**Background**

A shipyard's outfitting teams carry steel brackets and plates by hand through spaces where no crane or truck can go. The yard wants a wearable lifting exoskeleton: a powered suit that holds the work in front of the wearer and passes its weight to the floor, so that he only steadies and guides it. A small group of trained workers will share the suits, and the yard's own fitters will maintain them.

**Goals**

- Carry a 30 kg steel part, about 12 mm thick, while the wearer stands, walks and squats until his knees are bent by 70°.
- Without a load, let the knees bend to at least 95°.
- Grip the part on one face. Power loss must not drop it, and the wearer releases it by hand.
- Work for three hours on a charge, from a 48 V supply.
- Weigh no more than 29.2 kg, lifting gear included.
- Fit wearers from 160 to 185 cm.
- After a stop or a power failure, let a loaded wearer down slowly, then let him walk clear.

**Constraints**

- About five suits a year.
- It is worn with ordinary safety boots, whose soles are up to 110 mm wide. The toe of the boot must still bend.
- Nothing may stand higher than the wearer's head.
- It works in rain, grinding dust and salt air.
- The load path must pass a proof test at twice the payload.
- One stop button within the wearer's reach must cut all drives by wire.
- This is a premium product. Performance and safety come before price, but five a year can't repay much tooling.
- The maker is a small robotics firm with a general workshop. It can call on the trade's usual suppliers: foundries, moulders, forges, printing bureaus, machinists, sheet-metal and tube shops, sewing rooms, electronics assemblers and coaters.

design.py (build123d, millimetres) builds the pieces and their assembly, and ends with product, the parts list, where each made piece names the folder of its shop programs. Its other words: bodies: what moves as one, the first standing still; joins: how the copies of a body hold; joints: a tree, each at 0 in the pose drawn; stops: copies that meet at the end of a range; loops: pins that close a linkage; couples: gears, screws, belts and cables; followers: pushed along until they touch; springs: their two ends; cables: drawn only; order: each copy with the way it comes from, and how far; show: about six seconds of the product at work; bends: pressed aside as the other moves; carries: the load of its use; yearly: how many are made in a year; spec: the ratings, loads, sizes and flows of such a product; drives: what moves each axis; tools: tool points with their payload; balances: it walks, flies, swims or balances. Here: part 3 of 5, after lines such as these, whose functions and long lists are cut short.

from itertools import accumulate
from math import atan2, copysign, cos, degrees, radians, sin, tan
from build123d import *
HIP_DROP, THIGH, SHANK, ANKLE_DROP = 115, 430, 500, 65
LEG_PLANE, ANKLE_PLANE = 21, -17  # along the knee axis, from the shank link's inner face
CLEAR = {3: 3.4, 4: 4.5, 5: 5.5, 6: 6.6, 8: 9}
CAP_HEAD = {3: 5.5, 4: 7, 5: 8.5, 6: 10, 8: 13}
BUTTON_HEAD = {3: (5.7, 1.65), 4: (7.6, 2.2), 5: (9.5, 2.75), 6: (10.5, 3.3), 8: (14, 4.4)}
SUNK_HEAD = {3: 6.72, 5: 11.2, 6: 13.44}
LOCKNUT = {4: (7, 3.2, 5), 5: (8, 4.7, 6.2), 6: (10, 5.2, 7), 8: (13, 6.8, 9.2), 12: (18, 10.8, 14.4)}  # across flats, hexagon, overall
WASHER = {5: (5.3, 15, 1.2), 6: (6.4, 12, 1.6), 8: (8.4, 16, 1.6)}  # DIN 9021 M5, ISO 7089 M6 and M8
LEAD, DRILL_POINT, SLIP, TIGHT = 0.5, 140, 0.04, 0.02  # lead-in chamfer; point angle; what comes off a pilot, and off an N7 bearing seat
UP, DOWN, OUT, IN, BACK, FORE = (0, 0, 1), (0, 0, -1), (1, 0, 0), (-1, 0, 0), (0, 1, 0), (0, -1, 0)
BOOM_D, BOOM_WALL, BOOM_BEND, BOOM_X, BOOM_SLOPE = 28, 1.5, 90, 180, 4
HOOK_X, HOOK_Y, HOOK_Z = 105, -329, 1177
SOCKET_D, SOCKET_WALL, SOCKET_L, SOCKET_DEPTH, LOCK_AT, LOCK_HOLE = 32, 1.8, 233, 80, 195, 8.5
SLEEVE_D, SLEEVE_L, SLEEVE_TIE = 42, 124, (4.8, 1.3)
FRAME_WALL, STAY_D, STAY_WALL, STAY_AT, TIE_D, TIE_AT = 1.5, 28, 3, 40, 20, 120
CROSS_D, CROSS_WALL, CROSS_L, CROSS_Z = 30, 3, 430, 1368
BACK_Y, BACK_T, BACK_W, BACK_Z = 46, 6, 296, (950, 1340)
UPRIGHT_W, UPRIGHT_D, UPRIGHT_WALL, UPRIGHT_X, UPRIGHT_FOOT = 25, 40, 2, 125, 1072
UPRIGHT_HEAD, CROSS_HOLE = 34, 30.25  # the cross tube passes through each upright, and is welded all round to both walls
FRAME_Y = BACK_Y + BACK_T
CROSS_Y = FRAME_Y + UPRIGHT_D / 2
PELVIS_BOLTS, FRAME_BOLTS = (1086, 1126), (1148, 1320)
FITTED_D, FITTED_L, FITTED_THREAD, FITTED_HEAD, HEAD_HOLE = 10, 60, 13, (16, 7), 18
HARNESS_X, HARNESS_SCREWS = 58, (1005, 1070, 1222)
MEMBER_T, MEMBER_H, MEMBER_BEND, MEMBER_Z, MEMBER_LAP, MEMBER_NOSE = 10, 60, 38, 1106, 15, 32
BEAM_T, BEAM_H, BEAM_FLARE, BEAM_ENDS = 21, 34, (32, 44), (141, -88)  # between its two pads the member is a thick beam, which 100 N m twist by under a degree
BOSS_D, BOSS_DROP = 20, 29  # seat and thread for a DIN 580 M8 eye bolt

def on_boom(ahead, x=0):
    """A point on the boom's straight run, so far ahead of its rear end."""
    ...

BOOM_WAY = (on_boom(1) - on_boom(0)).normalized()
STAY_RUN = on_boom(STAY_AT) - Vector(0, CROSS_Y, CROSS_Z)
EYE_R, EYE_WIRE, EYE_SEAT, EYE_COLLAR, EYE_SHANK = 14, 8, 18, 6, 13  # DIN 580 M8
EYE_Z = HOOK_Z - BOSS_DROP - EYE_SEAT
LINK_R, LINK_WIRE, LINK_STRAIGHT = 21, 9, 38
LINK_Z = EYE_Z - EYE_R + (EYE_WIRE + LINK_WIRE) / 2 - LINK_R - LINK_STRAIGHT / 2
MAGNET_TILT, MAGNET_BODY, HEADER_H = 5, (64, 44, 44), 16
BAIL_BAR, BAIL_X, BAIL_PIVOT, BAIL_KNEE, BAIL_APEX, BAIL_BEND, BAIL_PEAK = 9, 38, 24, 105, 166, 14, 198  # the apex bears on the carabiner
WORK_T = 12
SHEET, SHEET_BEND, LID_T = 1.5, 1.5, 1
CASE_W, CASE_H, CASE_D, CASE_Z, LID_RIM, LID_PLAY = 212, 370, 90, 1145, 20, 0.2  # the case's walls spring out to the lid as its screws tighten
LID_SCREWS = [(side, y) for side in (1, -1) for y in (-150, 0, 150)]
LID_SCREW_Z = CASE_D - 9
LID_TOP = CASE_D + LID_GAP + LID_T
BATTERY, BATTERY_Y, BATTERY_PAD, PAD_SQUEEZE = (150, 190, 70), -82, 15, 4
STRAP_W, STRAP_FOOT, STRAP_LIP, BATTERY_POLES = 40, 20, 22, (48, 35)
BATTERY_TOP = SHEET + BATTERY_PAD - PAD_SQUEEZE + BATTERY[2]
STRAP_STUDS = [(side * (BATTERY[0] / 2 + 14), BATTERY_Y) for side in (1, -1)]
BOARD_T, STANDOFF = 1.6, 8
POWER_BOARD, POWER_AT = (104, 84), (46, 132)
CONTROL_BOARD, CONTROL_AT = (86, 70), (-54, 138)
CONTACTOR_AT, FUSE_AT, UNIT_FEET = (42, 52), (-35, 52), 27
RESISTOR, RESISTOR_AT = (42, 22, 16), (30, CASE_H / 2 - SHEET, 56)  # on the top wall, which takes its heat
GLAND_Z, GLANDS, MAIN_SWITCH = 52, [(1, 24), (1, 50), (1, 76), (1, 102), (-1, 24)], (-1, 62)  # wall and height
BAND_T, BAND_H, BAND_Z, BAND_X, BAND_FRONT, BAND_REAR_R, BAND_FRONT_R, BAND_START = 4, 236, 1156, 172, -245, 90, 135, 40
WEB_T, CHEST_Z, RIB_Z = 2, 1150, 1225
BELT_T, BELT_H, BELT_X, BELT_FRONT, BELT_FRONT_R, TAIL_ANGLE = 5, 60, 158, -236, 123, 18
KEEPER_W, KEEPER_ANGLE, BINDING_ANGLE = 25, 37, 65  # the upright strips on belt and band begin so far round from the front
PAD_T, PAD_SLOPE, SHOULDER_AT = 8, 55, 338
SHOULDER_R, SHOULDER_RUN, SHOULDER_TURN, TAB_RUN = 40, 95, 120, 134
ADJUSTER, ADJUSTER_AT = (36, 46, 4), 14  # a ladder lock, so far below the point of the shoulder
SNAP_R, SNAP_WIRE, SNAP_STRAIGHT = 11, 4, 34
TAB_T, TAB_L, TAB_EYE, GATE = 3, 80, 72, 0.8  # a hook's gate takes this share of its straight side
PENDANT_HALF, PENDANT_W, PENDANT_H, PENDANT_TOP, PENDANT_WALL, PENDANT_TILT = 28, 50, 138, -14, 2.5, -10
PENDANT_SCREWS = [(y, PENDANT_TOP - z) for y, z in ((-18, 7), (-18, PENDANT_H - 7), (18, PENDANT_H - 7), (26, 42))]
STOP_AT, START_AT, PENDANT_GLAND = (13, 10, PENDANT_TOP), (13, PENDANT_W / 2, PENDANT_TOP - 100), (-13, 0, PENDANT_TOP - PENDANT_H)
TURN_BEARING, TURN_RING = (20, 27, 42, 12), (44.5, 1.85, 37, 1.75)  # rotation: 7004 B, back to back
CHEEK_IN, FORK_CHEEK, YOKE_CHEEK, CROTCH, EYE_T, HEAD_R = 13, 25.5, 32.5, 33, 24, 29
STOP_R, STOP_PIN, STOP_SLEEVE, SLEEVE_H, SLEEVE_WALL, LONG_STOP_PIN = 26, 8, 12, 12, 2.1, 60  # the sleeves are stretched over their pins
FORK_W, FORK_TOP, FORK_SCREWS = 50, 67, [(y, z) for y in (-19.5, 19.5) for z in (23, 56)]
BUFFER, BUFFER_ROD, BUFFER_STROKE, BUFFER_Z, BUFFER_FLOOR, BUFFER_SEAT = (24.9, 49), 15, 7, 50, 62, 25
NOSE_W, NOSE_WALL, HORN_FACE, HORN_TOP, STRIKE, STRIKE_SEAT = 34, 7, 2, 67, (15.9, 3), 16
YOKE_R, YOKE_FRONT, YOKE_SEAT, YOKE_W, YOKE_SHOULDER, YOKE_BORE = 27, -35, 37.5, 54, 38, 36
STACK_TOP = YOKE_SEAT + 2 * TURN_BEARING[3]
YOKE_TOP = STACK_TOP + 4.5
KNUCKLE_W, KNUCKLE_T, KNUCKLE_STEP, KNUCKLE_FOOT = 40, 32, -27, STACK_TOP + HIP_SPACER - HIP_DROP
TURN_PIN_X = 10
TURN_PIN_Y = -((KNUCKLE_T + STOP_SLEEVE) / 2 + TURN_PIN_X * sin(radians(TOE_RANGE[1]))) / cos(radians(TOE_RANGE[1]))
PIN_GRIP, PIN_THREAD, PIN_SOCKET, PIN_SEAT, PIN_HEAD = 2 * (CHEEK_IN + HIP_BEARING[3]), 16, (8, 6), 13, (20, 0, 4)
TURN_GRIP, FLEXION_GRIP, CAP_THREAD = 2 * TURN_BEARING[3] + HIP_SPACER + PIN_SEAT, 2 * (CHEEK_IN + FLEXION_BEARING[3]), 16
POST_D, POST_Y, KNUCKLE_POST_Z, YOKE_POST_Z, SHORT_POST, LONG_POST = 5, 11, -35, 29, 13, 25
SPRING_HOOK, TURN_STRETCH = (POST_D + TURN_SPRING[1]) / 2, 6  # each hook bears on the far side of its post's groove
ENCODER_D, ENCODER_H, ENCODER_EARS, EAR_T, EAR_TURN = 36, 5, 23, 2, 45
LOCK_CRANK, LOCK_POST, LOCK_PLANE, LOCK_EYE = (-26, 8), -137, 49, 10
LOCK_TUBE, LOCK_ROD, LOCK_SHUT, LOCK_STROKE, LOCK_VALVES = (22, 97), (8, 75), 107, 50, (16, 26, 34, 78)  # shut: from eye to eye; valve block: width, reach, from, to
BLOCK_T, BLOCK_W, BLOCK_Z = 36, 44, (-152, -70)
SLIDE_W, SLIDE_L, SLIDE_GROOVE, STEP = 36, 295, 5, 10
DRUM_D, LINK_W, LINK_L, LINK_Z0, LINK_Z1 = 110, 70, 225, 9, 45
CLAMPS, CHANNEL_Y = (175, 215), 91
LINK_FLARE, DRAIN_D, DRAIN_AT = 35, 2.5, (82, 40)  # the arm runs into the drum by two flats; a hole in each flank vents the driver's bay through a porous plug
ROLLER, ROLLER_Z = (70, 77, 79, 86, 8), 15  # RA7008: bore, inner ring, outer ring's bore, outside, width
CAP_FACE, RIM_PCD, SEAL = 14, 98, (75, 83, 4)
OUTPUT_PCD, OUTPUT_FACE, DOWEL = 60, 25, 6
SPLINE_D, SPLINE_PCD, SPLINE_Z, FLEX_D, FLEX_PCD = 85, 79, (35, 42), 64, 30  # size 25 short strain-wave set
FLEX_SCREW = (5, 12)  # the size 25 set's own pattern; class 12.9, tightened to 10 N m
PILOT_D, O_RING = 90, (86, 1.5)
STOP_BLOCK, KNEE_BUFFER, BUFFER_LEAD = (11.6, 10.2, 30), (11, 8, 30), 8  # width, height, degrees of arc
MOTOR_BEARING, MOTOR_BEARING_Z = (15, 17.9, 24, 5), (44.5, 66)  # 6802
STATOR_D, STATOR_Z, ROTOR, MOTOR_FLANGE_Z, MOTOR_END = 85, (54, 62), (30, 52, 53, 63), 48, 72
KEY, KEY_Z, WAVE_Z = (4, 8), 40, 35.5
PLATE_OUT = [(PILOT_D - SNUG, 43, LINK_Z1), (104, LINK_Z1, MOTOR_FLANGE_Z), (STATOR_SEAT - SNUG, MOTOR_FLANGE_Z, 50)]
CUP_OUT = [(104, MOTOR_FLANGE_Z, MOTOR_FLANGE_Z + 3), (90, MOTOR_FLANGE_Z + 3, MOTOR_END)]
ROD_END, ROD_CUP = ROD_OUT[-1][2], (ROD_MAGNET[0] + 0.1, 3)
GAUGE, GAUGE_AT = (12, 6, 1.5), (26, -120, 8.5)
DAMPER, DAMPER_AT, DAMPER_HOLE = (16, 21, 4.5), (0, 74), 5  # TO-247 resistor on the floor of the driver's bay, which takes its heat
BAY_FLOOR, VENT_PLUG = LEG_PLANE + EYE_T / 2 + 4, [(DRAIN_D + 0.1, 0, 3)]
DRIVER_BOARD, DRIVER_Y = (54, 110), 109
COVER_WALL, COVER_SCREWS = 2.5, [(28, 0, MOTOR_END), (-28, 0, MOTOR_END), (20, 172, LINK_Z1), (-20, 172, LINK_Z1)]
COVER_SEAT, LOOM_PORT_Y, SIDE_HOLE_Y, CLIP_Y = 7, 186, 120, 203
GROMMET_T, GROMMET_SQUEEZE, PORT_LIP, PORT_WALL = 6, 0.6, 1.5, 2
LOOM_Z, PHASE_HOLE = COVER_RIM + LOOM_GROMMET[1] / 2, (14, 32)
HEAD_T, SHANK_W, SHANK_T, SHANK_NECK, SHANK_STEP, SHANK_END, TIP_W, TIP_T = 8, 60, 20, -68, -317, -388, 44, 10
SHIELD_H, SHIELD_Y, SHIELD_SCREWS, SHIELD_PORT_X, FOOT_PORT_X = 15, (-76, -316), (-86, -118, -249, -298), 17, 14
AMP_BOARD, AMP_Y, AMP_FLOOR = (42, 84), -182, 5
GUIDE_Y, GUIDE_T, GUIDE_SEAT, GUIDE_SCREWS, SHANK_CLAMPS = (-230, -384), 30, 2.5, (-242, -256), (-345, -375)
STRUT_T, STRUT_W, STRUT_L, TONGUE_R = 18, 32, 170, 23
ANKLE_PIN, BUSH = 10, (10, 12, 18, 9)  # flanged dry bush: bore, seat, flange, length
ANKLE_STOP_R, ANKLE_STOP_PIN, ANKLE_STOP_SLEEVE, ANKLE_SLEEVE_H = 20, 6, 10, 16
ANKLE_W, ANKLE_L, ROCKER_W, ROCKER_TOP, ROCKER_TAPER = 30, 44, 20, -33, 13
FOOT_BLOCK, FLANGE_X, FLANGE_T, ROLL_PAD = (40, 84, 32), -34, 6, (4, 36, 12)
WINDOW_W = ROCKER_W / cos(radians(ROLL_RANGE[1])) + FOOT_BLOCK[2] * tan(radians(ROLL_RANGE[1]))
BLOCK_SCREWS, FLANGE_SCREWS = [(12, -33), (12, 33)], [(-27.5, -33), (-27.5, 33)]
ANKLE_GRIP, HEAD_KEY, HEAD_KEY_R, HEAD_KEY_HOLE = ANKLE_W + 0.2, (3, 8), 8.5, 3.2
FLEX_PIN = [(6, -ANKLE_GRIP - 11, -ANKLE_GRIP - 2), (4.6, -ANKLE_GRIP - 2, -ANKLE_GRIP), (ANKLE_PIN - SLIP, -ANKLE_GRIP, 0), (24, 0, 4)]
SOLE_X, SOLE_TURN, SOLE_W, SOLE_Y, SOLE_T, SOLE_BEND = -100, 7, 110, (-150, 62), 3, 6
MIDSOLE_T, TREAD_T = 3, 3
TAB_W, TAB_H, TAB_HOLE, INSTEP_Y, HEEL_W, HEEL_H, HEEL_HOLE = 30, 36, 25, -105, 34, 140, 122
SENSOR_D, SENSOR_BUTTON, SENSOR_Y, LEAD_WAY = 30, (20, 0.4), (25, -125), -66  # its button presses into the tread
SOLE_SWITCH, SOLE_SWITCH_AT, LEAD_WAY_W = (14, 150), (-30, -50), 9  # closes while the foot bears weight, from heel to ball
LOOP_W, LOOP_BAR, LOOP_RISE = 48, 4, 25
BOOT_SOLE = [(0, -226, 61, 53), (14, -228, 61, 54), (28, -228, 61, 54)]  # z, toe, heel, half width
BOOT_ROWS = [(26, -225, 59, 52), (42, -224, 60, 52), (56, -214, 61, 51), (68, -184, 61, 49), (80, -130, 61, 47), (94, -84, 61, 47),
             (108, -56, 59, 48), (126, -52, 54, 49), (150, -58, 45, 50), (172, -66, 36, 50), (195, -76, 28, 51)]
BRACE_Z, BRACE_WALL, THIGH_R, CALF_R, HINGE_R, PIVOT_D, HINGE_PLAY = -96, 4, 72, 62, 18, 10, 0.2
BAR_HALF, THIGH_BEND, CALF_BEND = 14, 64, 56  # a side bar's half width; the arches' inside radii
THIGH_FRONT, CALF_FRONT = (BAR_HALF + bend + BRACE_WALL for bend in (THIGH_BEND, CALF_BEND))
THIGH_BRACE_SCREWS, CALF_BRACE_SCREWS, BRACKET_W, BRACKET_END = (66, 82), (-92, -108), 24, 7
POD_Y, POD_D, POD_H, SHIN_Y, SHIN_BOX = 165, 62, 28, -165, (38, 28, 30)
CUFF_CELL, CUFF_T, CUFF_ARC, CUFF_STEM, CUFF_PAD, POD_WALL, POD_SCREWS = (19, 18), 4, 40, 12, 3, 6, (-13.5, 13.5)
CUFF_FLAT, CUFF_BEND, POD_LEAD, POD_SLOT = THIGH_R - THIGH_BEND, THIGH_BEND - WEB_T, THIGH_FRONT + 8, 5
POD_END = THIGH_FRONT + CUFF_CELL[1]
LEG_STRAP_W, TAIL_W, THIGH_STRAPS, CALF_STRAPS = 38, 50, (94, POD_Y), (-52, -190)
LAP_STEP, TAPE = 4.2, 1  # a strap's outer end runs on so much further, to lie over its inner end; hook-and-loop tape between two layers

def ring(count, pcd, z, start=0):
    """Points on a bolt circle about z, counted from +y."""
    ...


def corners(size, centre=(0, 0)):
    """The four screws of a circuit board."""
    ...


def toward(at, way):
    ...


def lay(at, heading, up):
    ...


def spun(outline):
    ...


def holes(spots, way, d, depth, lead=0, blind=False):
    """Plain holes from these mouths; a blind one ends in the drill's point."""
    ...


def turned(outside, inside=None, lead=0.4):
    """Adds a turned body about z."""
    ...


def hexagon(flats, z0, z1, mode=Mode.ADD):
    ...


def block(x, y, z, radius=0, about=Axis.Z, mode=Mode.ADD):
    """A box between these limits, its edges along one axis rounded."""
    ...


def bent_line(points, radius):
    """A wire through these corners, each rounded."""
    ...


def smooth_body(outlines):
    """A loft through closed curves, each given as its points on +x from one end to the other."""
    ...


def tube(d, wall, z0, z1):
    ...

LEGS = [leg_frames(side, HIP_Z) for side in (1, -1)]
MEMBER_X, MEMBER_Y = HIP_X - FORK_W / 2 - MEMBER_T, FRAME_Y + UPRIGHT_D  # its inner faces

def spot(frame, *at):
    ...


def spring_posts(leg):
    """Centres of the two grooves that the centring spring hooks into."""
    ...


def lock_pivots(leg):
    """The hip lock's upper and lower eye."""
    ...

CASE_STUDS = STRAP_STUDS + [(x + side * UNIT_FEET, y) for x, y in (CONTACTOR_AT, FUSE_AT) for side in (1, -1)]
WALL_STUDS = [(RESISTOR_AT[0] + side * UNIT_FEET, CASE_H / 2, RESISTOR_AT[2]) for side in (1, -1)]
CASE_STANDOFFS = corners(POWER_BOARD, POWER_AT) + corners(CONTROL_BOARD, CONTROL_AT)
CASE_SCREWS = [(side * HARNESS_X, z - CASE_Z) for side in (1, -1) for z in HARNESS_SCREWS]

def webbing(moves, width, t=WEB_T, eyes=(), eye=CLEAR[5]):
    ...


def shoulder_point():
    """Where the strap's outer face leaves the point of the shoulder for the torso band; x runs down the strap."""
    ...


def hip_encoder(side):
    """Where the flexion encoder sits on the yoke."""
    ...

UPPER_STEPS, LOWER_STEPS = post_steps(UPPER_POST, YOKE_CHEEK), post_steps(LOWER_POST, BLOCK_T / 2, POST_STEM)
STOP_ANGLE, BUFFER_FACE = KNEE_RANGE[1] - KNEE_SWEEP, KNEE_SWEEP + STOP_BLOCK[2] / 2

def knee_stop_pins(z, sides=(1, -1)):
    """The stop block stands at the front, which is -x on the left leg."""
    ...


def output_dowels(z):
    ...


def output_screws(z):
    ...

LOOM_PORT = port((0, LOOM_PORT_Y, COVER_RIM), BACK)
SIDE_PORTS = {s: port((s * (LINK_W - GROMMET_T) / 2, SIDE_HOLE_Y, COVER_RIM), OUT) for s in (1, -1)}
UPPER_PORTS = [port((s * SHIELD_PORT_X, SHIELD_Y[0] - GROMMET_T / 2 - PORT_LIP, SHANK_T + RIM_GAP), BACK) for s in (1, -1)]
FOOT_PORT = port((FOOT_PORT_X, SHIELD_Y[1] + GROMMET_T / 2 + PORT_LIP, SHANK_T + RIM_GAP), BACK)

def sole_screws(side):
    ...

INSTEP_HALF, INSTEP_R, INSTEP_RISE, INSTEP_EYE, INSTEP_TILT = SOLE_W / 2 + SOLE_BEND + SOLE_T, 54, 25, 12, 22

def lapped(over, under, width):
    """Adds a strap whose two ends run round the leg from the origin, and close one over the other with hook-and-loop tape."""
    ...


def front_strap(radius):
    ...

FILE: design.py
def make_thigh_strap():
    """Its eye is captive on the cuff's plunger; its ends lap by 90 mm behind the leg."""
    with BuildPart() as strap:
        lapped(*[[CUFF_FLAT, (90, CUFF_BEND), 2 * CUFF_FLAT + CUFF_T + step, (90, CUFF_BEND), 2 * CUFF_FLAT, (35, CUFF_BEND)] for step in (LAP_STEP, 0)], LEG_STRAP_W)
        holes([(0, 0, 0)], UP, CUFF_STEM + 0.5, WEB_T)
    return strap.part


def make_thigh_front_strap():
    return front_strap(THIGH_R)


def make_calf_strap():
    """Goes right round; its ends lap by 80 degrees, 85 mm, behind the leg."""
    with BuildPart() as strap:
        lapped([LAP_STEP, (122, CALF_R - WEB_T)], [(318, CALF_R - WEB_T)], LEG_STRAP_W)
    return strap.part


def make_calf_front_strap():
    return front_strap(CALF_R)


def make_calf_strap_tail():
    return webbing([190], TAIL_W)


# ================================================================ bought parts
def revolved(outside, inside=None, lead=0.3):
    with BuildPart() as part:
        turned(outside, inside, lead)
    return part.part


def shank_of(m, length):
    return [(0, -length), (0.38 * m, -length), (m / 2, 0.12 * m - length)]


def cap_screw(m, length):
    r = CAP_HEAD[m] / 2
    with BuildPart() as screw:
        add(spun([*shank_of(m, length), (m / 2, 0), (r, 0), (r, 0.9 * m), (r - 0.1 * m, m), (0, m)]))
        hexagon(0.8 * m, 0.45 * m, m, Mode.SUBTRACT)
    return screw.part


def button_screw(m, length):
    d, h = BUTTON_HEAD[m]
    with BuildPart() as screw:
        add(spun([*shank_of(m, length), (m / 2, 0), (d / 2, 0), (d / 2, 0.15 * h), (0.44 * d, 0.5 * h), (0.34 * d, 0.8 * h), (0.22 * d, h), (0, h)]))
        hexagon(0.6 * m, 0.35 * h, h, Mode.SUBTRACT)
    return screw.part


def sunk_screw(m, length):
    r = SUNK_HEAD[m] / 2
    with BuildPart() as screw:
        add(spun([*shank_of(m, length), (m / 2, m / 2 - r), (r, 0), (0, 0)]))
        hexagon(0.6 * m, -0.4 * m, 0, Mode.SUBTRACT)
    return screw.part


def make_pelvis_bolt():
    (d, high), end = FITTED_HEAD, -FITTED_L
    with BuildPart() as screw:
        turned([(8, end - FITTED_THREAD, end), (FITTED_D - TIGHT, end, 0), (d, 0, high)])
        hexagon(5, high - 4, high, Mode.SUBTRACT)
    return screw.part


def tapping_screw(d, length):
    with BuildPart() as screw:
        add(spun([(0, -length), (0.1 * d, -length), (d / 2, 0.8 * d - length), (d / 2, 0), (0.95 * d, 0), (0.95 * d, 0.5 * d), (0.62 * d, 0.83 * d), (0, 0.83 * d)]))
    return screw.part


def nut(m, flats, high, overall=0):
    with BuildPart() as part:
        hexagon(flats, 0, high)
        if overall:
            turned([(0.93 * flats, high - 1, overall)], lead=0.8)
        holes([(0, 0, 0)], UP, m, 2 * high)
    return part.part


def locknut(m):
    return nut(m, *LOCKNUT[m])


def washer(m):
    bore, d, t = WASHER[m]
    return revolved([(d, 0, t)], [(bore, 0, t)], 0)


def dowel(d, length):
    return revolved([(d, 0, length)], lead=d / 10)


def inner_ring(bearing):
    return revolved([(bearing[1], 0, bearing[3])], [(bearing[0], 0, bearing[3])])


def outer_ring(bearing):
    return revolved([(bearing[2], 0, bearing[3])], [(bearing[1] + 0.4, 0, bearing[3])])


def clip(outside, bore, t, gap):
    with BuildPart() as part:
        tube(outside, (outside - bore) / 2, 0, t)
        block((0, outside), (-gap / 2, gap / 2), (0, t), mode=Mode.SUBTRACT)
    return part.part


def bore_clip(groove, width, bore, t):
    return clip(groove, bore, t, 4 * width)


def make_eye_bolt():
    with BuildPart() as bolt:
        Torus(EYE_R, EYE_WIRE / 2, rotation=(90, 0, 0))
        turned([(BOSS_D, EYE_SEAT - EYE_COLLAR, EYE_SEAT), (8, EYE_SEAT, EYE_SEAT + EYE_SHANK)])
    return bolt.part


def hook_frame(radius, wire, straight):
    """An oval hook in the x-z plane, open toward +x."""
    end, nose = straight / 2, GATE * straight / 2
    with BuildPart() as hook:
        with BuildLine(Plane.XZ) as path:
            Line((-radius, -end), (-radius, end))
            for s in (1, -1):
                ThreePointArc((-radius, s * end), (0, s * (end + radius)), (radius, s * end))
                Line((radius, s * end), (radius, s * nose))
        with BuildSketch(Plane.XY.offset(nose)):
            with Locations((radius, 0)):
                Circle(wire / 2)
        sweep(path=path.wire())
    return hook.part


def hook_gate(radius, wire, straight, sleeve):
    with BuildPart() as gate:
        with Locations((radius, 0, 0)):
            Cylinder(wire / 2, GATE * straight)
            Cylinder(sleeve / 2, 0.6 * straight)
    return gate.part


def make_magnet_body():
    w, d, h = MAGNET_BODY
    with BuildPart() as body:
        block((-w / 2, w / 2), (-d / 2, d / 2), (0, h), 4)
        block((-w, w), (-7, 7), (-4, 4), 3, Axis.X, Mode.SUBTRACT)  # the groove between its poles
        for s in (1, -1):
            add(toward((0, 0, BAIL_PIVOT), (s, 0, 0)) * spun([(0, 0), (4, 0), (4, BAIL_X + 5.2), (7, BAIL_X + 5.2), (7, BAIL_X + 8), (5, BAIL_X + 9.5), (0, BAIL_X + 9.5)]))
    return body.part


def make_magnet_header():
    w, d, h = MAGNET_BODY
    with BuildPart() as header:
        block((-w / 2 - 0.5, w / 2 + 0.5), (-d / 2 - 1, d / 2 + 1), (h, h + HEADER_H), 5)
        fillet(header.edges().group_by(Axis.Z)[-1], 2.5)
        holes([(0, 0, h + HEADER_H)], DOWN, 14.1, 10)
        holes([(i * 24, j * 15, h + HEADER_H) for i in (1, -1) for j in (1, -1)], DOWN, 6, 3)
    return header.part


def make_magnet_knob():
    top = MAGNET_BODY[2] + HEADER_H
    with BuildPart() as knob:
        turned([(14, top - 10, top), (22, top, top + 5), (16, top + 5, top + 30)])
        block((-23, 23), (-9, 9), (top + 27, top + 43), 6, Axis.Y)
    return knob.part


def make_magnet_bail():
    half = [(BAIL_X, 0, BAIL_PIVOT + 6), (BAIL_X, 0, BAIL_KNEE)]
    with BuildPart() as bail:
        with BuildSketch(Plane.XY.offset(half[0][2])):
            with Locations((BAIL_X, 0)):
                Circle(BAIL_BAR / 2)
        sweep(path=bent_line([*half, (0, 0, BAIL_PEAK), *[(-x, y, z) for x, y, z in half[::-1]]], BAIL_BEND))
        with Locations((0, 0, BAIL_KNEE + 20)):
            Cylinder(BAIL_BAR / 2 - 0.5, 2 * (BAIL_X - 8), rotation=(0, 90, 0))
        for s in (1, -1):
            add(toward((s * BAIL_X, 0, BAIL_PIVOT), OUT) * spun([(4.05, -5), (11, -5), (11, 5), (4.05, 5)]))
    return bail.part


def make_steel_plate():
    """The work: a ship's bracket, flared at one end."""
    with BuildPart() as plate:
        with BuildSketch() as outline:
            with BuildLine():
                Polyline((645, -369), (668, 80), (-735, 85), (-552, -70), (330, -82))
                ThreePointArc((330, -82), (530, -165), (645, -369))
            make_face()
            fillet(outline.vertices().sort_by(Axis.X)[-1], 25)
        extrude(amount=-WORK_T)
    return plate.part


def make_boot():
    def outline(z, front, heel, half):
        power = 2 / (2 + (heel - front - 2 * half) / 180)
        curve = lambda v: copysign(abs(v) ** power, v) if abs(v) > 1e-9 else 0
        return [(half * curve(sin(radians(a))), (heel + front) / 2 - (heel - front) / 2 * curve(cos(radians(a))), z) for a in range(0, 181, 20)]
    with BuildPart() as boot:
        for rows in (BOOT_SOLE, BOOT_ROWS):
            add(smooth_body([outline(*row) for row in rows]))
        holes([(0, -31, BOOT_ROWS[-1][0] + 20)], (0, 0.36, -1), 80, 125)
    return boot.part


def brick(w, h, d, radius=2):
    with BuildPart() as part:
        block((-w / 2, w / 2), (-h / 2, h / 2), (0, d), radius)
    return part.part


def make_battery():
    with BuildPart() as battery:
        add(brick(*BATTERY, 6))
        for s in (1, -1):
            add(toward((s * BATTERY_POLES[0], BATTERY[1] / 2, BATTERY_POLES[1]), BACK) * Solid.make_cylinder(4, 6))
    return battery.part


def make_cable_clip():
    with BuildPart() as holder:
        block((-6.5, 6.5), (-5, 5), (0, 14), 2, Axis.Y)
        holes([(0, -5, LOOM_Z - LINK_Z1)], BACK, 7.2, 10)
    return holder.part


def make_sleeve_tie():
    width, t = SLEEVE_TIE
    with BuildPart() as tie:
        tube(BOOM_D + 2 * t, t, 0, width)
        block((-4, 4), (BOOM_D / 2 + 0.5, BOOM_D / 2 + 6), (0, width + 2), 1, Axis.Y)
    return tie.part


def footed_unit(w, h, d):
    """A contactor or fuse holder, with two feet and two stud terminals."""
    with BuildPart() as unit:
        block((-w / 2, w / 2), (-h / 2, h / 2), (0, d), 3)
        block((-UNIT_FEET - 6, UNIT_FEET + 6), (-7, 7), (0, 3), 3)
        holes([(s * UNIT_FEET, 0, 0) for s in (1, -1)], UP, CLEAR[4], 3)
        with Locations((10, 0, d), (-10, 0, d)):
            Cylinder(2.5, 16)
    return unit.part


def make_buckle():
    with BuildPart() as buckle:
        block((-33, 33), (-32, 32), (0, 4), 4)
        for x in ((-22, -14), (14, 22)):
            block(x, (-25.1, 25.1), (0, 4), mode=Mode.SUBTRACT)
        block((-11, 11), (-22, 22), (4, 7), 3)
    return buckle.part


def make_cam_buckle():
    with BuildPart() as buckle:
        block((-33, 33), (-32, 32), (0, 4), 4)
        block((-22, 22), (-25.1, 25.1), (0, 4), mode=Mode.SUBTRACT)
        for s in (1, -1):
            block((-29, 29), (s * 28, s * 32), (0, 10), 2, Axis.Y)
        block((-9, 9), (-28, 28), (2, 9), 3, Axis.Y)
    return buckle.part


def make_strap_adjuster():
    length, width, t = ADJUSTER
    with BuildPart() as adjuster:
        block((0, length), (-width / 2, width / 2), (0, t), 4)
        fillet(adjuster.edges().group_by(Axis.Z)[-1], 1)
        for x in (5, 13, 21):
            block((x, x + 4), (3 - width / 2, width / 2 - 3), (0, t), mode=Mode.SUBTRACT)
    return adjuster.part


def make_gland():
    with BuildPart() as gland:
        turned([(12, -8, 5.5), (16.7, 5.5, 17), (13, 17, 22)])
        hexagon(15, 0, 3.5)
        holes([(0, 0, -8)], UP, 7.5, 30)
    return gland.part


def tube_plug(d, wall):
    ribs = d - 2 * wall + 0.8
    with BuildPart() as plug:
        turned([(ribs, -11, 0), (d, 0, 3)], lead=1)
        holes([(0, 0, -11)], UP, ribs - 5, 10)
        holes([(0, 0, 3)], DOWN, d - 6, 2)
    return plug.part


def make_upright_plug():
    x, y = UPRIGHT_W / 2, UPRIGHT_D / 2
    with BuildPart() as plug:
        block((-x, x), (-y, y), (0, 3), 2 * UPRIGHT_WALL)
        for inset, mode in ((UPRIGHT_WALL - 0.3, Mode.ADD), (UPRIGHT_WALL + 2, Mode.SUBTRACT)):
            block((inset - x, x - inset), (inset - y, y - inset), (-11, 0), UPRIGHT_WALL, mode=mode)
    return plug.part


def make_strap_loop():
    slot = LEG_STRAP_W / 2 + 1
    with BuildPart() as loop:
        with BuildSketch() as outline:
            half = [(7, -9), (LOOP_W / 2, 12), (LOOP_W / 2, LOOP_RISE + 3)]
            Polygon(*half, *[(-x, y) for x, y in half[::-1]], align=None)
            fillet(outline.vertices(), 2)
            Circle(CLEAR[5] / 2, mode=Mode.SUBTRACT)
        extrude(amount=WEB_T)
        block((-slot, slot), (LOOP_RISE - 7, 2 * LOOP_RISE), (0, WEB_T), mode=Mode.SUBTRACT)
        add(toward((-slot - 1, LOOP_RISE, WEB_T / 2), OUT) * Solid.make_cylinder(LOOP_BAR / 2, 2 * slot + 2))
    return loop.part


def make_cuff_sensor():
    d, length = CUFF_CELL
    with BuildPart() as cell:
        turned([(d, 0, length)])
        holes([(0, 0, 0)], UP, 5, 7)
        holes([(0, 0, length)], DOWN, 5, 7)
    return cell.part


def spring_post(groove):
    with BuildPart() as post:
        turned([(5, -8, 0), (6.6, 0, groove - 1.5), (POST_D, groove - 1.5, groove + 1.5), (6.6, groove + 1.5, groove + 3)], lead=0.2)
        hexagon(8, 0, 3)
    return post.part


def encoder_case(ears, hollow):
    with BuildPart() as case:
        turned([(ENCODER_D, 0, ENCODER_H)])
        block((-5, 5), (-ENCODER_EARS - 4.5, ENCODER_EARS + 4.5), (0, ears), 4)
        holes(ring(2, 2 * ENCODER_EARS, 0), UP, CLEAR[3], ears)
        holes(ring(2, 2 * ENCODER_EARS, ears), UP, 6.4, ENCODER_H)
        for d, depth in hollow:
            holes([(0, 0, 0)], UP, d, depth)
    return case.part


def make_hip_magnet():
    with BuildPart() as plug:
        hexagon(PIN_SOCKET[0] - 0.1, -PIN_SOCKET[1], 0)
        turned([(6, -1, 1.5)])
    return plug.part


def lock_eye():
    add(toward((0, 0, 0), OUT) * spun([(4, -LOCK_EYE / 2), (8, -LOCK_EYE / 2), (8, LOCK_EYE / 2), (4, LOCK_EYE / 2)]))


def make_hip_lock():
    (d, length), (width, reach, *ends) = LOCK_TUBE, LOCK_VALVES
    with BuildPart() as body:
        lock_eye()
        turned([(9, 6, 16), (d, 16, length)], lead=2)
        block((-width / 2, width / 2), (-reach, 0), ends, 3)
        holes([(0, 0, length)], DOWN, LOCK_ROD[0] + 0.05, length - 20)
    return body.part


def make_hip_lock_rod():
    d, length = LOCK_ROD
    with BuildPart() as rod:
        lock_eye()
        turned([(d, -length, -6)])
    return rod.part


def make_damper_resistor():
    w, length, t = DAMPER
    with BuildPart() as resistor:
        block((-w / 2, w / 2), (-DAMPER_HOLE, length - DAMPER_HOLE), (0, t), 1)
        holes([(0, 0, 0)], UP, CLEAR[3], t)
    return resistor.part


def make_sole_switch():
    """Its bead presses into the tread."""
    with BuildPart() as switch:
        add(brick(*SOLE_SWITCH, MIDSOLE_T - 0.5))
        add(brick(SOLE_SWITCH[0] / 2, SOLE_SWITCH[1] - 10, MIDSOLE_T + SENSOR_BUTTON[1]))
    return switch.part


def make_charge_plug():
    """Flat, so that the charger can't meet the round service plug."""
    with BuildPart() as plug:
        turned([(8, 0, 12)], lead=1)
        block((-8, 8), (-4.5, 4.5), (10, 35), 1.5)
        for s in (1, -1):
            block((s * 1, s * 7), (-3, 3), (27, 35), mode=Mode.SUBTRACT)
    return plug.part


def make_buffer_body():
    d, length = BUFFER
    with BuildPart() as body:
        turned([(d, 0, length)], lead=1)
        holes([(0, 0, length)], DOWN, BUFFER_ROD + 0.05, 3 * BUFFER_STROKE)
        holes([(0, 0, 0)], UP, 6, 6)
    return body.part


def make_buffer_rod():
    """Fully out; its tip is crowned."""
    r, start, tip = BUFFER_ROD / 2, BUFFER[1] - 2 * BUFFER_STROKE, BUFFER[1] + BUFFER_STROKE
    with BuildPart() as rod:
        with BuildSketch(Plane.XZ):
            with BuildLine():
                Polyline((0, tip), (0, start), (r, start), (r, tip - 1))
                TangentArc((0, tip), (r, tip - 1), tangent=(1, 0))
            make_face()
        revolve(axis=Axis.Z)
    return rod.part


def make_circular_spline():
    with BuildPart() as spline:
        turned([(SPLINE_D, *SPLINE_Z)], [(FLEX_D + 0.1, *SPLINE_Z)])
        holes(ring(12, SPLINE_PCD, SPLINE_Z[0], 15), UP, CLEAR[3], 7)
    return spline.part


def make_flexspline():
    r, z = FLEX_D / 2, OUTPUT_FACE
    with BuildPart() as cup:
        add(spun([(10.3, z), (20, z), (20, z + 2.2), (r, z + 2.2), (r, SPLINE_Z[1]), (r - 0.8, SPLINE_Z[1]), (r - 0.8, z + 3), (10, z + 3), (10, z + 0.3)]))
        holes(ring(9, FLEX_PCD, z), UP, CLEAR[FLEX_SCREW[0]], 3)
    return cup.part


def make_wave_generator():
    with BuildPart() as wave:
        turned([(FLEX_D - 1.7, WAVE_Z, SPLINE_Z[1]), (17.5, SPLINE_Z[1], MOTOR_BEARING_Z[0])], [(14, WAVE_Z, MOTOR_BEARING_Z[0] - 0.6), (15.2, MOTOR_BEARING_Z[0] - 0.6, MOTOR_BEARING_Z[0])], 0.2)
        block((0, 8.8), (-KEY[0] / 2, KEY[0] / 2), (WAVE_Z, MOTOR_BEARING_Z[0]), mode=Mode.SUBTRACT)
    return wave.part


def make_key():
    with BuildPart() as key:
        with BuildSketch(Plane((4.5, 0, KEY_Z), x_dir=UP, z_dir=OUT)):
            SlotOverall(KEY[1], KEY[0])
        extrude(amount=KEY[0])
    return key.part


def make_stator():
    low, high = STATOR_Z
    return revolved([(80, low - 3.5, low), (STATOR_D, low, high), (80, high, high + 3.5)], [(56, low - 3.5, low), (ROTOR[1] + 1, low, high), (56, high, high + 3.5)])


def make_o_ring():
    with BuildPart() as seal:
        Torus((O_RING[0] + O_RING[1]) / 2, O_RING[1] / 2)
    return seal.part


def make_lip_seal():
    (bore, d, t), z = SEAL, LINK_Z0
    with BuildPart() as seal:
        add(spun([(bore / 2 + 1, z), (d / 2, z), (d / 2, z + t), (d / 2 - 1.2, z + t), (d / 2 - 1.2, z + 1.2), (bore / 2 + 1.6, z + 1.2), (bore / 2 + 1, z + t - 0.5), (bore / 2, z + t - 0.5), (bore / 2, z + 2)]))
    return seal.part


def make_bush():
    bore, seat, rim, length = BUSH
    return revolved([(rim, -1, 0), (seat, 0, length - 1)], [(bore, -1, length - 1)], 0.2)


# ================================================================ where each copy lies: name -> [(body, place)]
PLACES = {}
SIDES = (1, -1)
PACK = lay((0, FRAME_Y, CASE_Z), IN, BACK)
FLIP = Rot(Y=180)
HOOK = Vector(0, HOOK_Y, LINK_Z - LINK_R - LINK_STRAIGHT / 2)
CARABINER = Pos(0, HOOK_Y, LINK_Z) * Rot(Z=-90)
LEAD_PLUGS = [((180, 368, 926), (0, 1, -1)), ((190, 212, 810), (0, 1, -1))]  # charging and service
MAGNET = Pos(HOOK) * Rot(Y=MAGNET_TILT) * Pos(Z=-BAIL_APEX)
SHOULDERS = {s: Pos(on_boom(SHOULDER_AT, s * BOOM_X)) * Rot(X=BOOM_SLOPE) for s in SIDES}
TAB = SHOULDERS[1] * Rot(Y=PAD_SLOPE) * Pos(TAB_RUN - TAB_L, 0, SLEEVE_D / 2 + PAD_T + WEB_T)
SNAP = Pos(spot(TAB, TAB_EYE + SNAP_R + 0.8, 0, TAB_T / 2)) * Rot(X=BOOM_SLOPE) * Pos(Z=-SNAP_STRAIGHT / 2)
PENDANT = Pos(spot(SNAP, 2, 0, -SNAP_STRAIGHT / 2 - SNAP_R - 1.8)) * Rot(X=PENDANT_TILT)


def place(name, body, frame, *spots):
    PLACES.setdefault(name, []).extend((body, frame * at) for at in spots or [Location()])


def heads(spots, way):
    return [toward(at, way) for at in spots]

def place_trunk():
    on = lambda name, *spots: place(name, "trunk", Location(), *spots)
    bolts = lambda y, heights: [(s * UPRIGHT_X, y, z) for s in SIDES for z in heights]
    stays = [lay((s * BOOM_X, CROSS_Y, CROSS_Z), OUT, STAY_RUN) for s in SIDES]
    on("Cross tube", toward((0, CROSS_Y, CROSS_Z), OUT))
    on("Upright", *[Pos(s * UPRIGHT_X, CROSS_Y, CROSS_Z) for s in SIDES])
    on("Upright plug", *[Pos(s * UPRIGHT_X, CROSS_Y, CROSS_Z + UPRIGHT_HEAD) for s in SIDES])
    on("Bolt sleeve", *heads(bolts(FRAME_Y, FRAME_BOLTS), BACK))
    on("Pelvis sleeve", *heads(bolts(FRAME_Y, PELVIS_BOLTS), BACK))
    on("Stay", *stays)
    on("Tie tube", lay(spot(stays[0], -BOOM_X, 0, TIE_AT), STAY_RUN, OUT))
    on("Boom socket", *[lay(on_boom(0, s * BOOM_X), OUT, BOOM_WAY) for s in SIDES])
    on("Cross tube plug", *[toward((s * CROSS_L / 2, CROSS_Y, CROSS_Z), (s, 0, 0)) for s in SIDES])
    on("Socket plug", *heads([on_boom(0, s * BOOM_X) for s in SIDES], -BOOM_WAY))
    on("Boom loop")
    on("Hanger boss", Pos(0, HOOK_Y, HOOK_Z))
    on("Eye bolt", Pos(0, HOOK_Y, EYE_Z))
    on("Shoulder sleeve", *[toward(on_boom(SOCKET_L, s * BOOM_X), BOOM_WAY) for s in SIDES])
    on("Sleeve tie", *[lay(on_boom(SOCKET_L + SLEEVE_L, s * BOOM_X), OUT, BOOM_WAY) for s in SIDES])
    on("Lock bolt", *[toward(on_boom(LOCK_AT, s * (BOOM_X + SOCKET_D / 2)), (s, 0, 0)) for s in SIDES])
    on("Frame nut", *[toward(on_boom(LOCK_AT, s * (BOOM_X - SOCKET_D / 2)), (-s, 0, 0)) for s in SIDES])
    on("Back plate", lay((0, BACK_Y, CASE_Z), IN, BACK))
    on("Left hip member")
    on("Right hip member")
    under_nuts = heads(bolts(MEMBER_Y, FRAME_BOLTS) + bolts(MEMBER_Y + BEAM_T, PELVIS_BOLTS), BACK)
    on("Frame bolt", *heads(bolts(BACK_Y - WASHER[8][2], FRAME_BOLTS), FORE))
    on("Frame washer", *heads(bolts(BACK_Y, FRAME_BOLTS), FORE), *under_nuts)
    on("Pelvis bolt", *heads(bolts(FRAME_Y, PELVIS_BOLTS), FORE))
    on("Frame nut", *[at * Pos(Z=WASHER[8][2]) for at in under_nuts])

    pack = lambda name, *spots: place(name, "trunk", PACK, *spots)
    wall = lambda side, y, z, inset, sense: toward((-side * (CASE_W / 2 - inset), y, z), (-side * sense, 0, 0))
    pack("Case")
    x, y = (size / 2 - SHEET - SHEET_BEND for size in (CASE_W, CASE_H))
    pack("Corner seal", *[Pos(i * x, j * y) * Rot(Z=90 * k) for k, (i, j) in enumerate(((1, 1), (-1, 1), (-1, -1), (1, -1)))])
    pack("Case lid", Pos(Z=LID_TOP) * FLIP)
    pack("Lid gasket", Pos(Z=LID_TOP - LID_T) * FLIP)
    pack("Clinch nut", *[wall(s, y, LID_SCREW_Z, SHEET, -1) for s, y in LID_SCREWS])
    pack("Lid screw", *[wall(s, y, LID_SCREW_Z, -LID_T - LID_PLAY, 1) for s, y in LID_SCREWS])
    pack("Stud", *[Pos(*at) for at in CASE_STUDS])
    pack("Stud nut", *[Pos(*at, SHEET + (SHEET if at in STRAP_STUDS else 3)) for at in CASE_STUDS])
    pack("Stud", *heads(WALL_STUDS, FORE))
    pack("Stud nut", *[at * Pos(Z=SHEET + 3) for at in heads(WALL_STUDS, FORE)])
    pack("Brake resistor", lay(RESISTOR_AT, OUT, FORE))
    pack("Standoff", *[Pos(*at) for at in CASE_STANDOFFS])
    pack("Pack board screw", *[Pos(*at, STANDOFF + BOARD_T) for at in CASE_STANDOFFS])
    pack("Power board", Pos(*POWER_AT, STANDOFF))
    pack("Control board", Pos(*CONTROL_AT, STANDOFF))
    pack("Battery pad", Pos(0, BATTERY_Y, SHEET))
    pack("Battery", Pos(0, BATTERY_Y, BATTERY_TOP - BATTERY[2]))
    pack("Battery strap", Pos(0, BATTERY_Y, BATTERY_TOP + SHEET) * FLIP)
    pack("Contactor", Pos(*CONTACTOR_AT, SHEET))
    pack("Fuse", Pos(*FUSE_AT, SHEET))
    pack("Main switch", wall(*MAIN_SWITCH, GLAND_Z, SHEET, 1))
    pack("Panel nut", wall(*MAIN_SWITCH, GLAND_Z, 0, 1))
    pack("Gland", *[wall(s, y, GLAND_Z, 0, 1) for s, y in GLANDS])
    pack("Gland nut", *[wall(s, y, GLAND_Z, SHEET, -1) for s, y in GLANDS])
    pack("Harness nut", *[Pos(*at, SHEET) for at in CASE_SCREWS])
    cloth = [(x, y, -BACK_T - (BELT_T if y + CASE_Z == HARNESS_SCREWS[0] else BAND_T)) for x, y in CASE_SCREWS]
    pack("Harness washer", *heads(cloth, DOWN))
    pack("Harness screw", *heads([(x, y, z - WASHER[5][2]) for x, y, z in cloth], DOWN))

    belt_z, tail = HARNESS_SCREWS[0], Vector(sin(radians(TAIL_ANGLE)), -cos(radians(TAIL_ANGLE)), 0)
    on("Outer torso band", lay((BAND_START, BACK_Y, BAND_Z), OUT, FORE))
    on("Inner torso band", lay((-BAND_START, BACK_Y, BAND_Z), IN, FORE))
    on("Back pad", lay((0, BACK_Y - BAND_T, BAND_Z), OUT, FORE))
    on("Chest belt", *[lay((s * (BAND_X + WEB_T), BAND_FRONT + BAND_FRONT_R + 60, CHEST_Z), FORE, (-s, 0, 0)) for s in SIDES])
    on("Rib strap", lay((BAND_X + WEB_T, BAND_FRONT + BAND_FRONT_R + 20, RIB_Z), FORE, IN))
    on("Chest buckle", lay((0, BAND_FRONT - WEB_T, CHEST_Z), OUT, FORE))
    on("Waist belt", *[lay((s * BAND_START, BACK_Y, belt_z), (s, 0, 0), FORE) for s in SIDES])
    on("Waist strap", *[lay((s * (BELT_X + WEB_T), BELT_FRONT + BELT_FRONT_R + 50, belt_z), FORE, (-s, 0, 0)) for s in SIDES])
    on("Waist buckle", lay((0, BELT_FRONT - WEB_T, belt_z), OUT, FORE))
    for name, half, front, radius, z, angle in (("Belt keeper", BELT_X, BELT_FRONT, BELT_FRONT_R, belt_z, KEEPER_ANGLE), ("Band binding", BAND_X, BAND_FRONT, BAND_FRONT_R, BAND_Z, BINDING_ANGLE)):
        on(name, *[Pos(s * (half - radius), front + radius, z) * Rot(Z=s * angle) * lay((-s * 2, -radius - 2 * WEB_T, 0), (s, 0, 0), BACK) for s in SIDES])
    on("Waist strap tail", lay(Vector(BELT_X - BELT_FRONT_R, BELT_FRONT + BELT_FRONT_R, belt_z + 18) + tail * (BELT_FRONT_R + WEB_T - 0.3), DOWN, tail))
    for s, name in zip(SIDES, ("Left shoulder pad", "Right shoulder pad")):
        on(name, SHOULDERS[s] * lay((-s * 16, 0, SLEEVE_D / 2 + PAD_T), (s, 0, 0), DOWN))
        on("Shoulder strap", SHOULDERS[s] * lay((-s * 16, 0, SLEEVE_D / 2 + PAD_T + WEB_T), (s, 0, 0), DOWN))
        adjuster = SHOULDERS[s] * Rot(Z=90 - s * 90) * shoulder_point() * Pos(X=ADJUSTER_AT)
        on("Strap adjuster", adjuster)
        on("Shoulder strap tail", adjuster * Pos(X=ADJUSTER[0]))
    on("Pendant tab", TAB)
    on("Snap hook", SNAP)
    on("Snap hook gate", SNAP)
    on("Charge plug", toward(*LEAD_PLUGS[0]))
    on("Lead plug", toward(*LEAD_PLUGS[1]))

    pendant = lambda name, *spots: place(name, "trunk", PENDANT, *spots)
    pendant("Pendant base")
    pendant("Pendant lid")
    pendant("Pendant screw", *heads([(-5, *at) for at in PENDANT_SCREWS], IN))
    for name, fixing, at, way in (("Stop button", "Panel nut", STOP_AT, UP), ("Start button", "Panel nut", START_AT, BACK), ("Gland", "Gland nut", PENDANT_GLAND, DOWN)):
        pendant(name, toward(at, way))
        pendant(fixing, lay(Vector(at) - Vector(way) * PENDANT_WALL, UP if way == BACK else BACK, -Vector(way)))

    for name in ("Carabiner", "Carabiner gate"):
        place(name, "carabiner", CARABINER)
    for name, body in (("Magnet bail", "bail"), ("Magnet body", "magnet"), ("Magnet header", "magnet"), ("Magnet knob", "knob"), ("Steel plate", "work")):
        place(name, body, MAGNET)


def place_hip(leg):
    s, body = leg["side"], lambda link: "trunk" if link == "fork" else f"{leg['name']} {link}"
    on = lambda name, link, *spots: place(name, body(link), leg[link], *spots)
    out, inward = (s, 0, 0), (-s, 0, 0)
    on("Hip fork", "fork", leg["hand"])
    on("Fork screw", "fork", *heads([(-s * (FORK_W / 2 + MEMBER_T), *at) for at in FORK_SCREWS], inward))
    on("Hip knuckle", "knuckle", leg["hand"])
    on("Hip yoke", "yoke")
    on("Thigh slide", "thigh")
    # abduction, rotation and flexion, in this order
    clevis = lambda way, at: [toward(Vector(way) * e * at, Vector(way) * e) for e in SIDES]
    for kind, holder, turner, rings, clips in (("Hip", "fork", "knuckle", clevis(FORE, CHEEK_IN), clevis(FORE, PIN_GRIP / 2)),
                                               ("Turn", "yoke", "knuckle", [Pos(Z=YOKE_SEAT + k * TURN_BEARING[3]) for k in (0, 1)], [Pos(Z=STACK_TOP)]),
                                               ("Flexion", "yoke", "thigh", clevis(out, CHEEK_IN), clevis(out, FLEXION_GRIP / 2))):
        on(f"{kind} bearing outer", holder, *rings)
        place(f"{kind} bearing inner", body(turner), leg[holder], *rings)
        on(f"{kind} circlip", holder, *clips)
    on("Hip pin", "knuckle", toward((0, -PIN_GRIP / 2, 0), FORE))
    on("Hip nut", "knuckle", toward((0, PIN_GRIP / 2, 0), BACK))
    on("Turn pin", "knuckle", toward((0, 0, YOKE_SEAT - HIP_DROP), DOWN))
    on("Hip spacer", "knuckle", Pos(Z=STACK_TOP - HIP_DROP))
    head = lay((s * FLEXION_GRIP / 2, 0, 0), UP, out)
    on("Flexion pin", "thigh", head)
    on("Pin cap", "thigh", toward((-s * FLEXION_GRIP / 2, 0, 0), inward))
    on("Hip magnet", "thigh", head * Pos(Z=PIN_HEAD[2]))
    on("Absolute encoder", "yoke", hip_encoder(s))
    on("Hip encoder screw", "yoke", *[hip_encoder(s) * Pos(at) for at in ring(2, 2 * ENCODER_EARS, EAR_T)])
    # stops
    on("Horn pad", "fork", lay((-s * FORK_W / 2, 0, BUFFER_Z - 10), UP, out))
    on("Hip stop pin", "yoke", toward((-s * LONG_STOP_PIN / 2, 0, STOP_R), out))
    on("Hip stop sleeve", "yoke", *[toward((s * x, 0, STOP_R), out) for x in (-SLEEVE_H, 0)])
    turn_pins = [(e * s * TURN_PIN_X, TURN_PIN_Y, YOKE_TOP) for e in SIDES]
    on("Turn stop pin", "yoke", *[Pos(at) * Pos(Z=-SLEEVE_H) for at in turn_pins])
    on("Hip stop sleeve", "yoke", *map(Pos, turn_pins))
    # springs
    buffer = toward((s * BUFFER_FLOOR, 0, BUFFER_Z), inward)
    on("Abduction spring", "fork", buffer)
    place("Abduction spring rod", body("abduction rod"), leg["fork"], buffer)
    on("Abduction spring screw", "fork", toward((s * (BUFFER_FLOOR + NOSE_WALL), 0, BUFFER_Z), out))
    on("Strike pad", "knuckle", toward((s * (HORN_FACE - STRIKE[1]), 0, BUFFER_Z), out))
    on("Short spring post", "yoke", toward((s * YOKE_CHEEK, POST_Y, YOKE_POST_Z), out))
    on("Long spring post", "knuckle", toward((s * KNUCKLE_W / 2, POST_Y, KNUCKLE_POST_Z), out))
    a, b = spring_posts(leg)
    place("Centring spring", body("knuckle"), lay(a, (b - a).cross(leg["yoke"].x_axis.direction), b - a) * Pos(Z=-SPRING_HOOK))
    for name, link, at, steps in (("Upper lock post", "yoke", (s * YOKE_CHEEK, *LOCK_CRANK), UPPER_STEPS), ("Lower lock post", "thigh", (s * BLOCK_T / 2, 0, LOCK_POST), LOWER_STEPS)):
        on(name, link, toward(at, out))
        on("Post clip", link, toward(at, out) * Pos(Z=steps[-2][1]))
    top, low = lock_pivots(leg)
    for name, link, at in (("Hip lock", "lock tube", top), ("Hip lock rod", "lock rod", low)):
        place(name, body(link), lay(at, Plane(leg["yoke"]).x_dir, low - top))


def place_knee(leg):
    s, name_of = leg["side"], lambda link: f"{leg['name']} {link}"
    fixed = lambda name, *spots: place(name, name_of("thigh"), leg["upper"], *spots)
    rotor = lambda name, *spots: place(name, name_of("rotor"), leg["upper"], *spots)
    output = lambda name, *spots: place(name, name_of("shank"), leg["lower"], *spots)
    for name in ("Thigh link", "Bearing cap", "Lip seal", "Circular spline", "Motor plate", "Motor cup", "Stator", f"{leg['name'].capitalize()} knee cover"):
        fixed(name)
    for name in ("Rotor shaft", "Rotor", "Wave generator", "Key", "Encoder disc"):
        rotor(name)
    for name in ("Output flange", "Flexspline", "Encoder rod", "Shank link", "Shank cover", "Shank guide"):
        output(name)
    fixed("Thigh clamp screw", *heads([(0, y, LEG_PLANE - EYE_T / 2 + SLIDE_GROOVE) for y in CLAMPS], DOWN))
    fixed("Roller bearing outer", Pos(Z=ROLLER_Z))
    output("Roller bearing inner", Pos(Z=ROLLER_Z))
    fixed("Cap screw", *heads(ring(6, RIM_PCD, LINK_Z0, 30), DOWN))
    fixed("Knee stop pin", *map(Pos, knee_stop_pins(LINK_Z0 - STOP_BLOCK[1] + 1, [s])))
    fixed("Knee stop block", Pos(Z=LINK_Z0 - STOP_BLOCK[1]) * Rot(Z=s * STOP_ANGLE))
    output("Knee buffer", *[Pos(Z=KNEE_BUFFER[1]) * FLIP, Location()][::s])  # straight, then bent
    fixed("Spline screw", *map(Pos, ring(12, SPLINE_PCD, SPLINE_Z[1], 15)))
    output("Flexspline screw", *map(Pos, ring(9, FLEX_PCD, OUTPUT_FACE + 3)))
    output("Output screw", *heads(output_screws(7), DOWN))
    output("Output dowel", *map(Pos, output_dowels(4)))
    fixed("O-ring", Pos(Z=PLATE_OUT[0][1] - 0.4 * O_RING[1]))
    fixed("Lead grommet", Pos(*PHASE_HOLE, MOTOR_END))
    fixed("Motor screw", *map(Pos, ring(6, RIM_PCD, CUP_OUT[0][2])))
    fixed("Motor bearing outer", *[Pos(Z=z) for z in MOTOR_BEARING_Z])
    rotor("Motor bearing inner", *[Pos(Z=z) for z in MOTOR_BEARING_Z])
    rotor("Shaft circlip", Pos(Z=WAVE_Z - 1))
    fixed("Motor encoder", Pos(Z=MOTOR_END))
    output("Knee magnet", Pos(Z=ROD_END - ROD_CUP[1]))
    fixed("Absolute encoder", Pos(Z=MOTOR_END + ENCODER_H))
    fixed("Encoder screw", *map(Pos, ring(2, 2 * ENCODER_EARS, MOTOR_END + ENCODER_H + EAR_T)))
    fixed("Cable clip", Pos(0, CLIP_Y, LINK_Z1))
    fixed("Damper resistor", Pos(*DAMPER_AT, BAY_FLOOR))
    fixed("Damper screw", Pos(*DAMPER_AT, BAY_FLOOR + DAMPER[2]))
    fixed("Vent plug", *[toward((e * (LINK_W / 2 - 2), *DRAIN_AT), (-e, 0, 0)) for e in SIDES])
    fixed("Knee gasket", Pos(Z=LINK_Z1))
    output("Shank gasket", Pos(Z=SHANK_T))
    for on, name, ports in ((fixed, "Loom", [LOOM_PORT]), (fixed, "Sensor", [SIDE_PORTS[s]]), (output, "Sensor", UPPER_PORTS), (output, "Foot", [FOOT_PORT])):
        on(f"{name} grommet", *[at * Pos(Z=-GROMMET_T / 2) for at in ports])
    fixed("Driver board", Pos(0, DRIVER_Y, LINK_Z1))
    fixed("Board screw", *[Pos(*at, LINK_Z1 + BOARD_T) for at in corners(DRIVER_BOARD, (0, DRIVER_Y))])
    fixed("Cover screw", *[Pos(x, y, z + COVER_SEAT) for x, y, z in COVER_SCREWS])
    output("Strain gauge", *[lay((e * GAUGE_AT[0], *GAUGE_AT[1:]), BACK, (-e, 0, 0)) for e in SIDES])
    output("Amplifier board", Pos(0, AMP_Y, SHANK_T))
    output("Board screw", *[Pos(*at, SHANK_T + BOARD_T) for at in corners(AMP_BOARD, (0, AMP_Y))])
    output("Cover screw", *[Pos(0, y, SHANK_T + COVER_SEAT) for y in SHIELD_SCREWS])
    output("Guide screw", *heads([(0, y, -GUIDE_SEAT) for y in GUIDE_SCREWS], DOWN))
    output("Shank clamp screw", *[Pos(0, y, TIP_T) for y in SHANK_CLAMPS])

    centre = Pos(Z=BRACE_Z)
    brace = centre * Rot(Y=0 if s > 0 else 180)
    front = lambda y: brace * Pos(Y=y) * Rot(Y=-90)
    for on, part, radius, screws, straps in ((fixed, "Thigh", THIGH_R, THIGH_BRACE_SCREWS, THIGH_STRAPS), (output, "Calf", CALF_R, CALF_BRACE_SCREWS, CALF_STRAPS)):
        on(f"{part} frame", brace * Pos(Z=-radius - BRACE_WALL))
        on(f"{part} bracket", centre)
        on("Brace screw", *heads([(0, y, BRACE_Z + radius) for y in screws], DOWN))
        on(f"{part} front strap", brace * lay((6, straps[0], radius), IN, DOWN))
    output("Calf strap", brace * Rot(Y=25) * lay((0, CALF_STRAPS[1], CALF_R), OUT, DOWN))
    pivots = [centre, centre * FLIP]
    fixed("Hinge cap", *[at * Pos(Z=THIGH_R + BRACE_WALL) for at in pivots])
    fixed("Hinge washer", *pivots)
    output("Knee pad", *[at * Pos(Z=CALF_R) * FLIP for at in pivots])
    fixed("Pivot washer", *[at * Pos(Z=CALF_R - 0.3) * FLIP for at in pivots])
    fixed("Pivot screw", *[at * Pos(Z=CALF_R - 0.3 - WASHER[5][2]) * FLIP for at in pivots])
    fixed("Thigh pod", front(POD_Y) * Rot(Z=180 if s > 0 else 0))
    fixed("Cuff sensor", front(POD_Y) * Pos(Z=POD_END) * FLIP)
    shoe = front(POD_Y) * Pos(Z=THIGH_R) * FLIP
    fixed("Cuff plunger", shoe * FLIP)
    for name, z in (("Thigh strap", -WEB_T), ("Cuff shoe", 0), ("Cuff screw", CUFF_T), ("Cuff pad", CUFF_T)):
        fixed(name, shoe * Pos(Z=z))
    fixed("Cell screw", front(POD_Y) * Pos(Z=POD_END + POD_WALL))
    fixed("Pod screw", *[front(POD_Y + y) * Pos(Z=THIGH_FRONT - BRACE_WALL) * FLIP for y in POD_SCREWS])
    output("Shin box", front(SHIN_Y))
    output("Tilt sensor", front(SHIN_Y) * Pos(Z=CALF_FRONT + SHIN_BOX[2] - 5) * FLIP)
    output("Calf strap tail", centre * Pos(-s * BAR_HALF, 0, CALF_R - CALF_BEND) * Rot(Y=-s * 42) * Pos(0, SHIN_Y - 22, CALF_BEND + BRACE_WALL - 0.2) * Rot(Z=-90 - s * 56) * Pos(X=-22))


def place_foot(leg):
    s, hand = leg["side"], leg["name"].capitalize()
    body = dict(strut="shank", ankle="ankle", foot="foot", sole="foot")
    on = lambda name, link, *spots: place(name, f"{leg['name']} {body[link]}", leg[link], *spots)
    out = (s, 0, 0)
    on("Shank slide", "strut")
    on("Bush", "strut", *[toward((e * STRUT_T / 2, 0, 0), (-e, 0, 0)) for e in SIDES])
    on("Ankle knuckle", "ankle")
    head = lay((s * ANKLE_W / 2, 0, 0), UP, out)
    on("Ankle pin", "ankle", head)
    on("Ankle pin dowel", "ankle", head * Pos(HEAD_KEY_R, 0, FLEX_PIN[-1][2] - HEAD_KEY[1]))
    on("Ankle washer", "ankle", head * Pos(Z=-ANKLE_GRIP) * FLIP)
    on("Ankle nut", "ankle", head * Pos(Z=-ANKLE_GRIP - WASHER[6][2]) * FLIP)
    on("Ankle stop pin", "ankle", toward((-s * ANKLE_W / 2, 0, -ANKLE_STOP_R), out))
    on("Ankle stop sleeve", "ankle", toward((-s * ANKLE_SLEEVE_H / 2, 0, -ANKLE_STOP_R), out))
    on("Bush", "ankle", *[toward((0, e * ANKLE_L / 2, -ANKLE_DROP), (0, -e, 0)) for e in SIDES])
    on(f"{hand} foot block", "foot")
    on("Roll pin", "foot", toward((0, FOOT_BLOCK[1] / 2, 0), BACK))
    on("Roll pad", "foot", *[lay((e * WINDOW_W / 2, 0, 0), BACK, (-e, 0, 0)) for e in SIDES])
    on("Flange nut", "foot", *[Pos(s * x, y, FLANGE_T - FOOT_BLOCK[2] / 2) for x, y in FLANGE_SCREWS])
    on(f"{hand} foot plate", "sole")
    on("Block screw", "sole", *heads(sole_screws(s)[:2], DOWN))
    on("Flange screw", "sole", *heads(sole_screws(s)[2:], DOWN))
    on("Midsole", "sole", Pos(Z=-MIDSOLE_T) if s > 0 else FLIP)
    on("Tread", "sole", Pos(Z=-MIDSOLE_T) * (Pos(Z=-TREAD_T) if s > 0 else FLIP))
    on("Foot sensor", "sole", *[Pos(Y=y) * FLIP for y in SENSOR_Y])
    on("Sole switch", "sole", Pos(s * SOLE_SWITCH_AT[0], SOLE_SWITCH_AT[1]) * FLIP)
    on("Boot", "sole", Pos(Z=SOLE_T))
    heel = SOLE_Y[1] + SOLE_BEND + SOLE_T + WEB_T
    instep = Pos(0, INSTEP_Y, TAB_HOLE) * Rot(X=INSTEP_TILT)
    on("Instep strap", "sole", instep * lay((-s * (INSTEP_HALF + WEB_T), 0, -INSTEP_EYE), UP, out))
    on("Strap loop", "sole", instep * lay((s * INSTEP_HALF, 0, 0), (0, s, 0), out))
    on("Ankle strap", "sole", lay((0, heel, HEEL_HOLE), OUT, FORE))
    eyes = [toward((e * (INSTEP_HALF + WEB_T), INSTEP_Y, TAB_HOLE), (e, 0, 0)) for e in SIDES] + [toward((0, heel, HEEL_HOLE), BACK)]
    on("Strap washer", "sole", *eyes)
    on("Strap screw", "sole", *[at * Pos(Z=-WEB_T - SOLE_T) * FLIP for at in eyes])
    on("Strap nut", "sole", *[at * Pos(Z=WASHER[5][2]) for at in eyes])


place_trunk()
for each in LEGS:
    place_hip(each)
    place_knee(each)
    place_foot(each)


def copies(name, piece):
    return [at * piece for _, at in PLACES[name]]


# ================================================================ pieces
S355, CRMO, AL7075, AL6061, AL5052 = "structural steel S355", "alloy steel 42CrMo4", "aluminium 7075-T6", "aluminium 6061-T6", "aluminium 5052-H32"
BRIGHT, DARK, BLACK, WHITE, PALE, CLOTH, AMBER = "aluminium", "#26282c paint", "#17181a plastic", "#f1efe6 paint", "#dde3e8 paint", "#1b2029 plastic", "#c98a2b plastic"
SEAL_GREY = "#9aa0a6 plastic"
REDUCER = "strain wave reducer, short component set, size 25, 100:1, 47 N m"
MOTOR = "frameless brushless motor 85 mm, 48 V 390 W, 0.75 N m, 0.085 N m/A, 5000 rpm"
ROLLER_BEARING = "crossed roller bearing RA7008, 70x86x8"
ANGULAR_BEARING = "sealed angular contact ball bearing 7004 B, 20x42x12"
DOUBLE_BEARING = "sealed double-row angular contact ball bearing 3202, 15x35x15.9"
RING_ENCODER = "incremental ring encoder 4096 counts, 5 V"
HIP_LOCK = "hydraulic locking cylinder for orthoses, 8/22, 50 stroke, bushed eyes, 3 million cycles, relief at 2000 N, with a normally open valve 12 V 1.2 W for each way"
DIE_SPRING = "nitrogen gas spring ISO 11901, 25 mm, 1700 N rising to 2700 N, 7 stroke"
LIFTER = "switchable lifting magnet with bail, breakaway 2600 N"


def made(folder, material, finish, *threads):
    return {"folder": folder, "material": material, "finish": finish, **({"threads": list(threads)} if threads else {})}


def bought(name, material, grams, finish=None, **more):
    return {"bought": name, "material": material, "grams": grams, "finish": finish or material, **more}
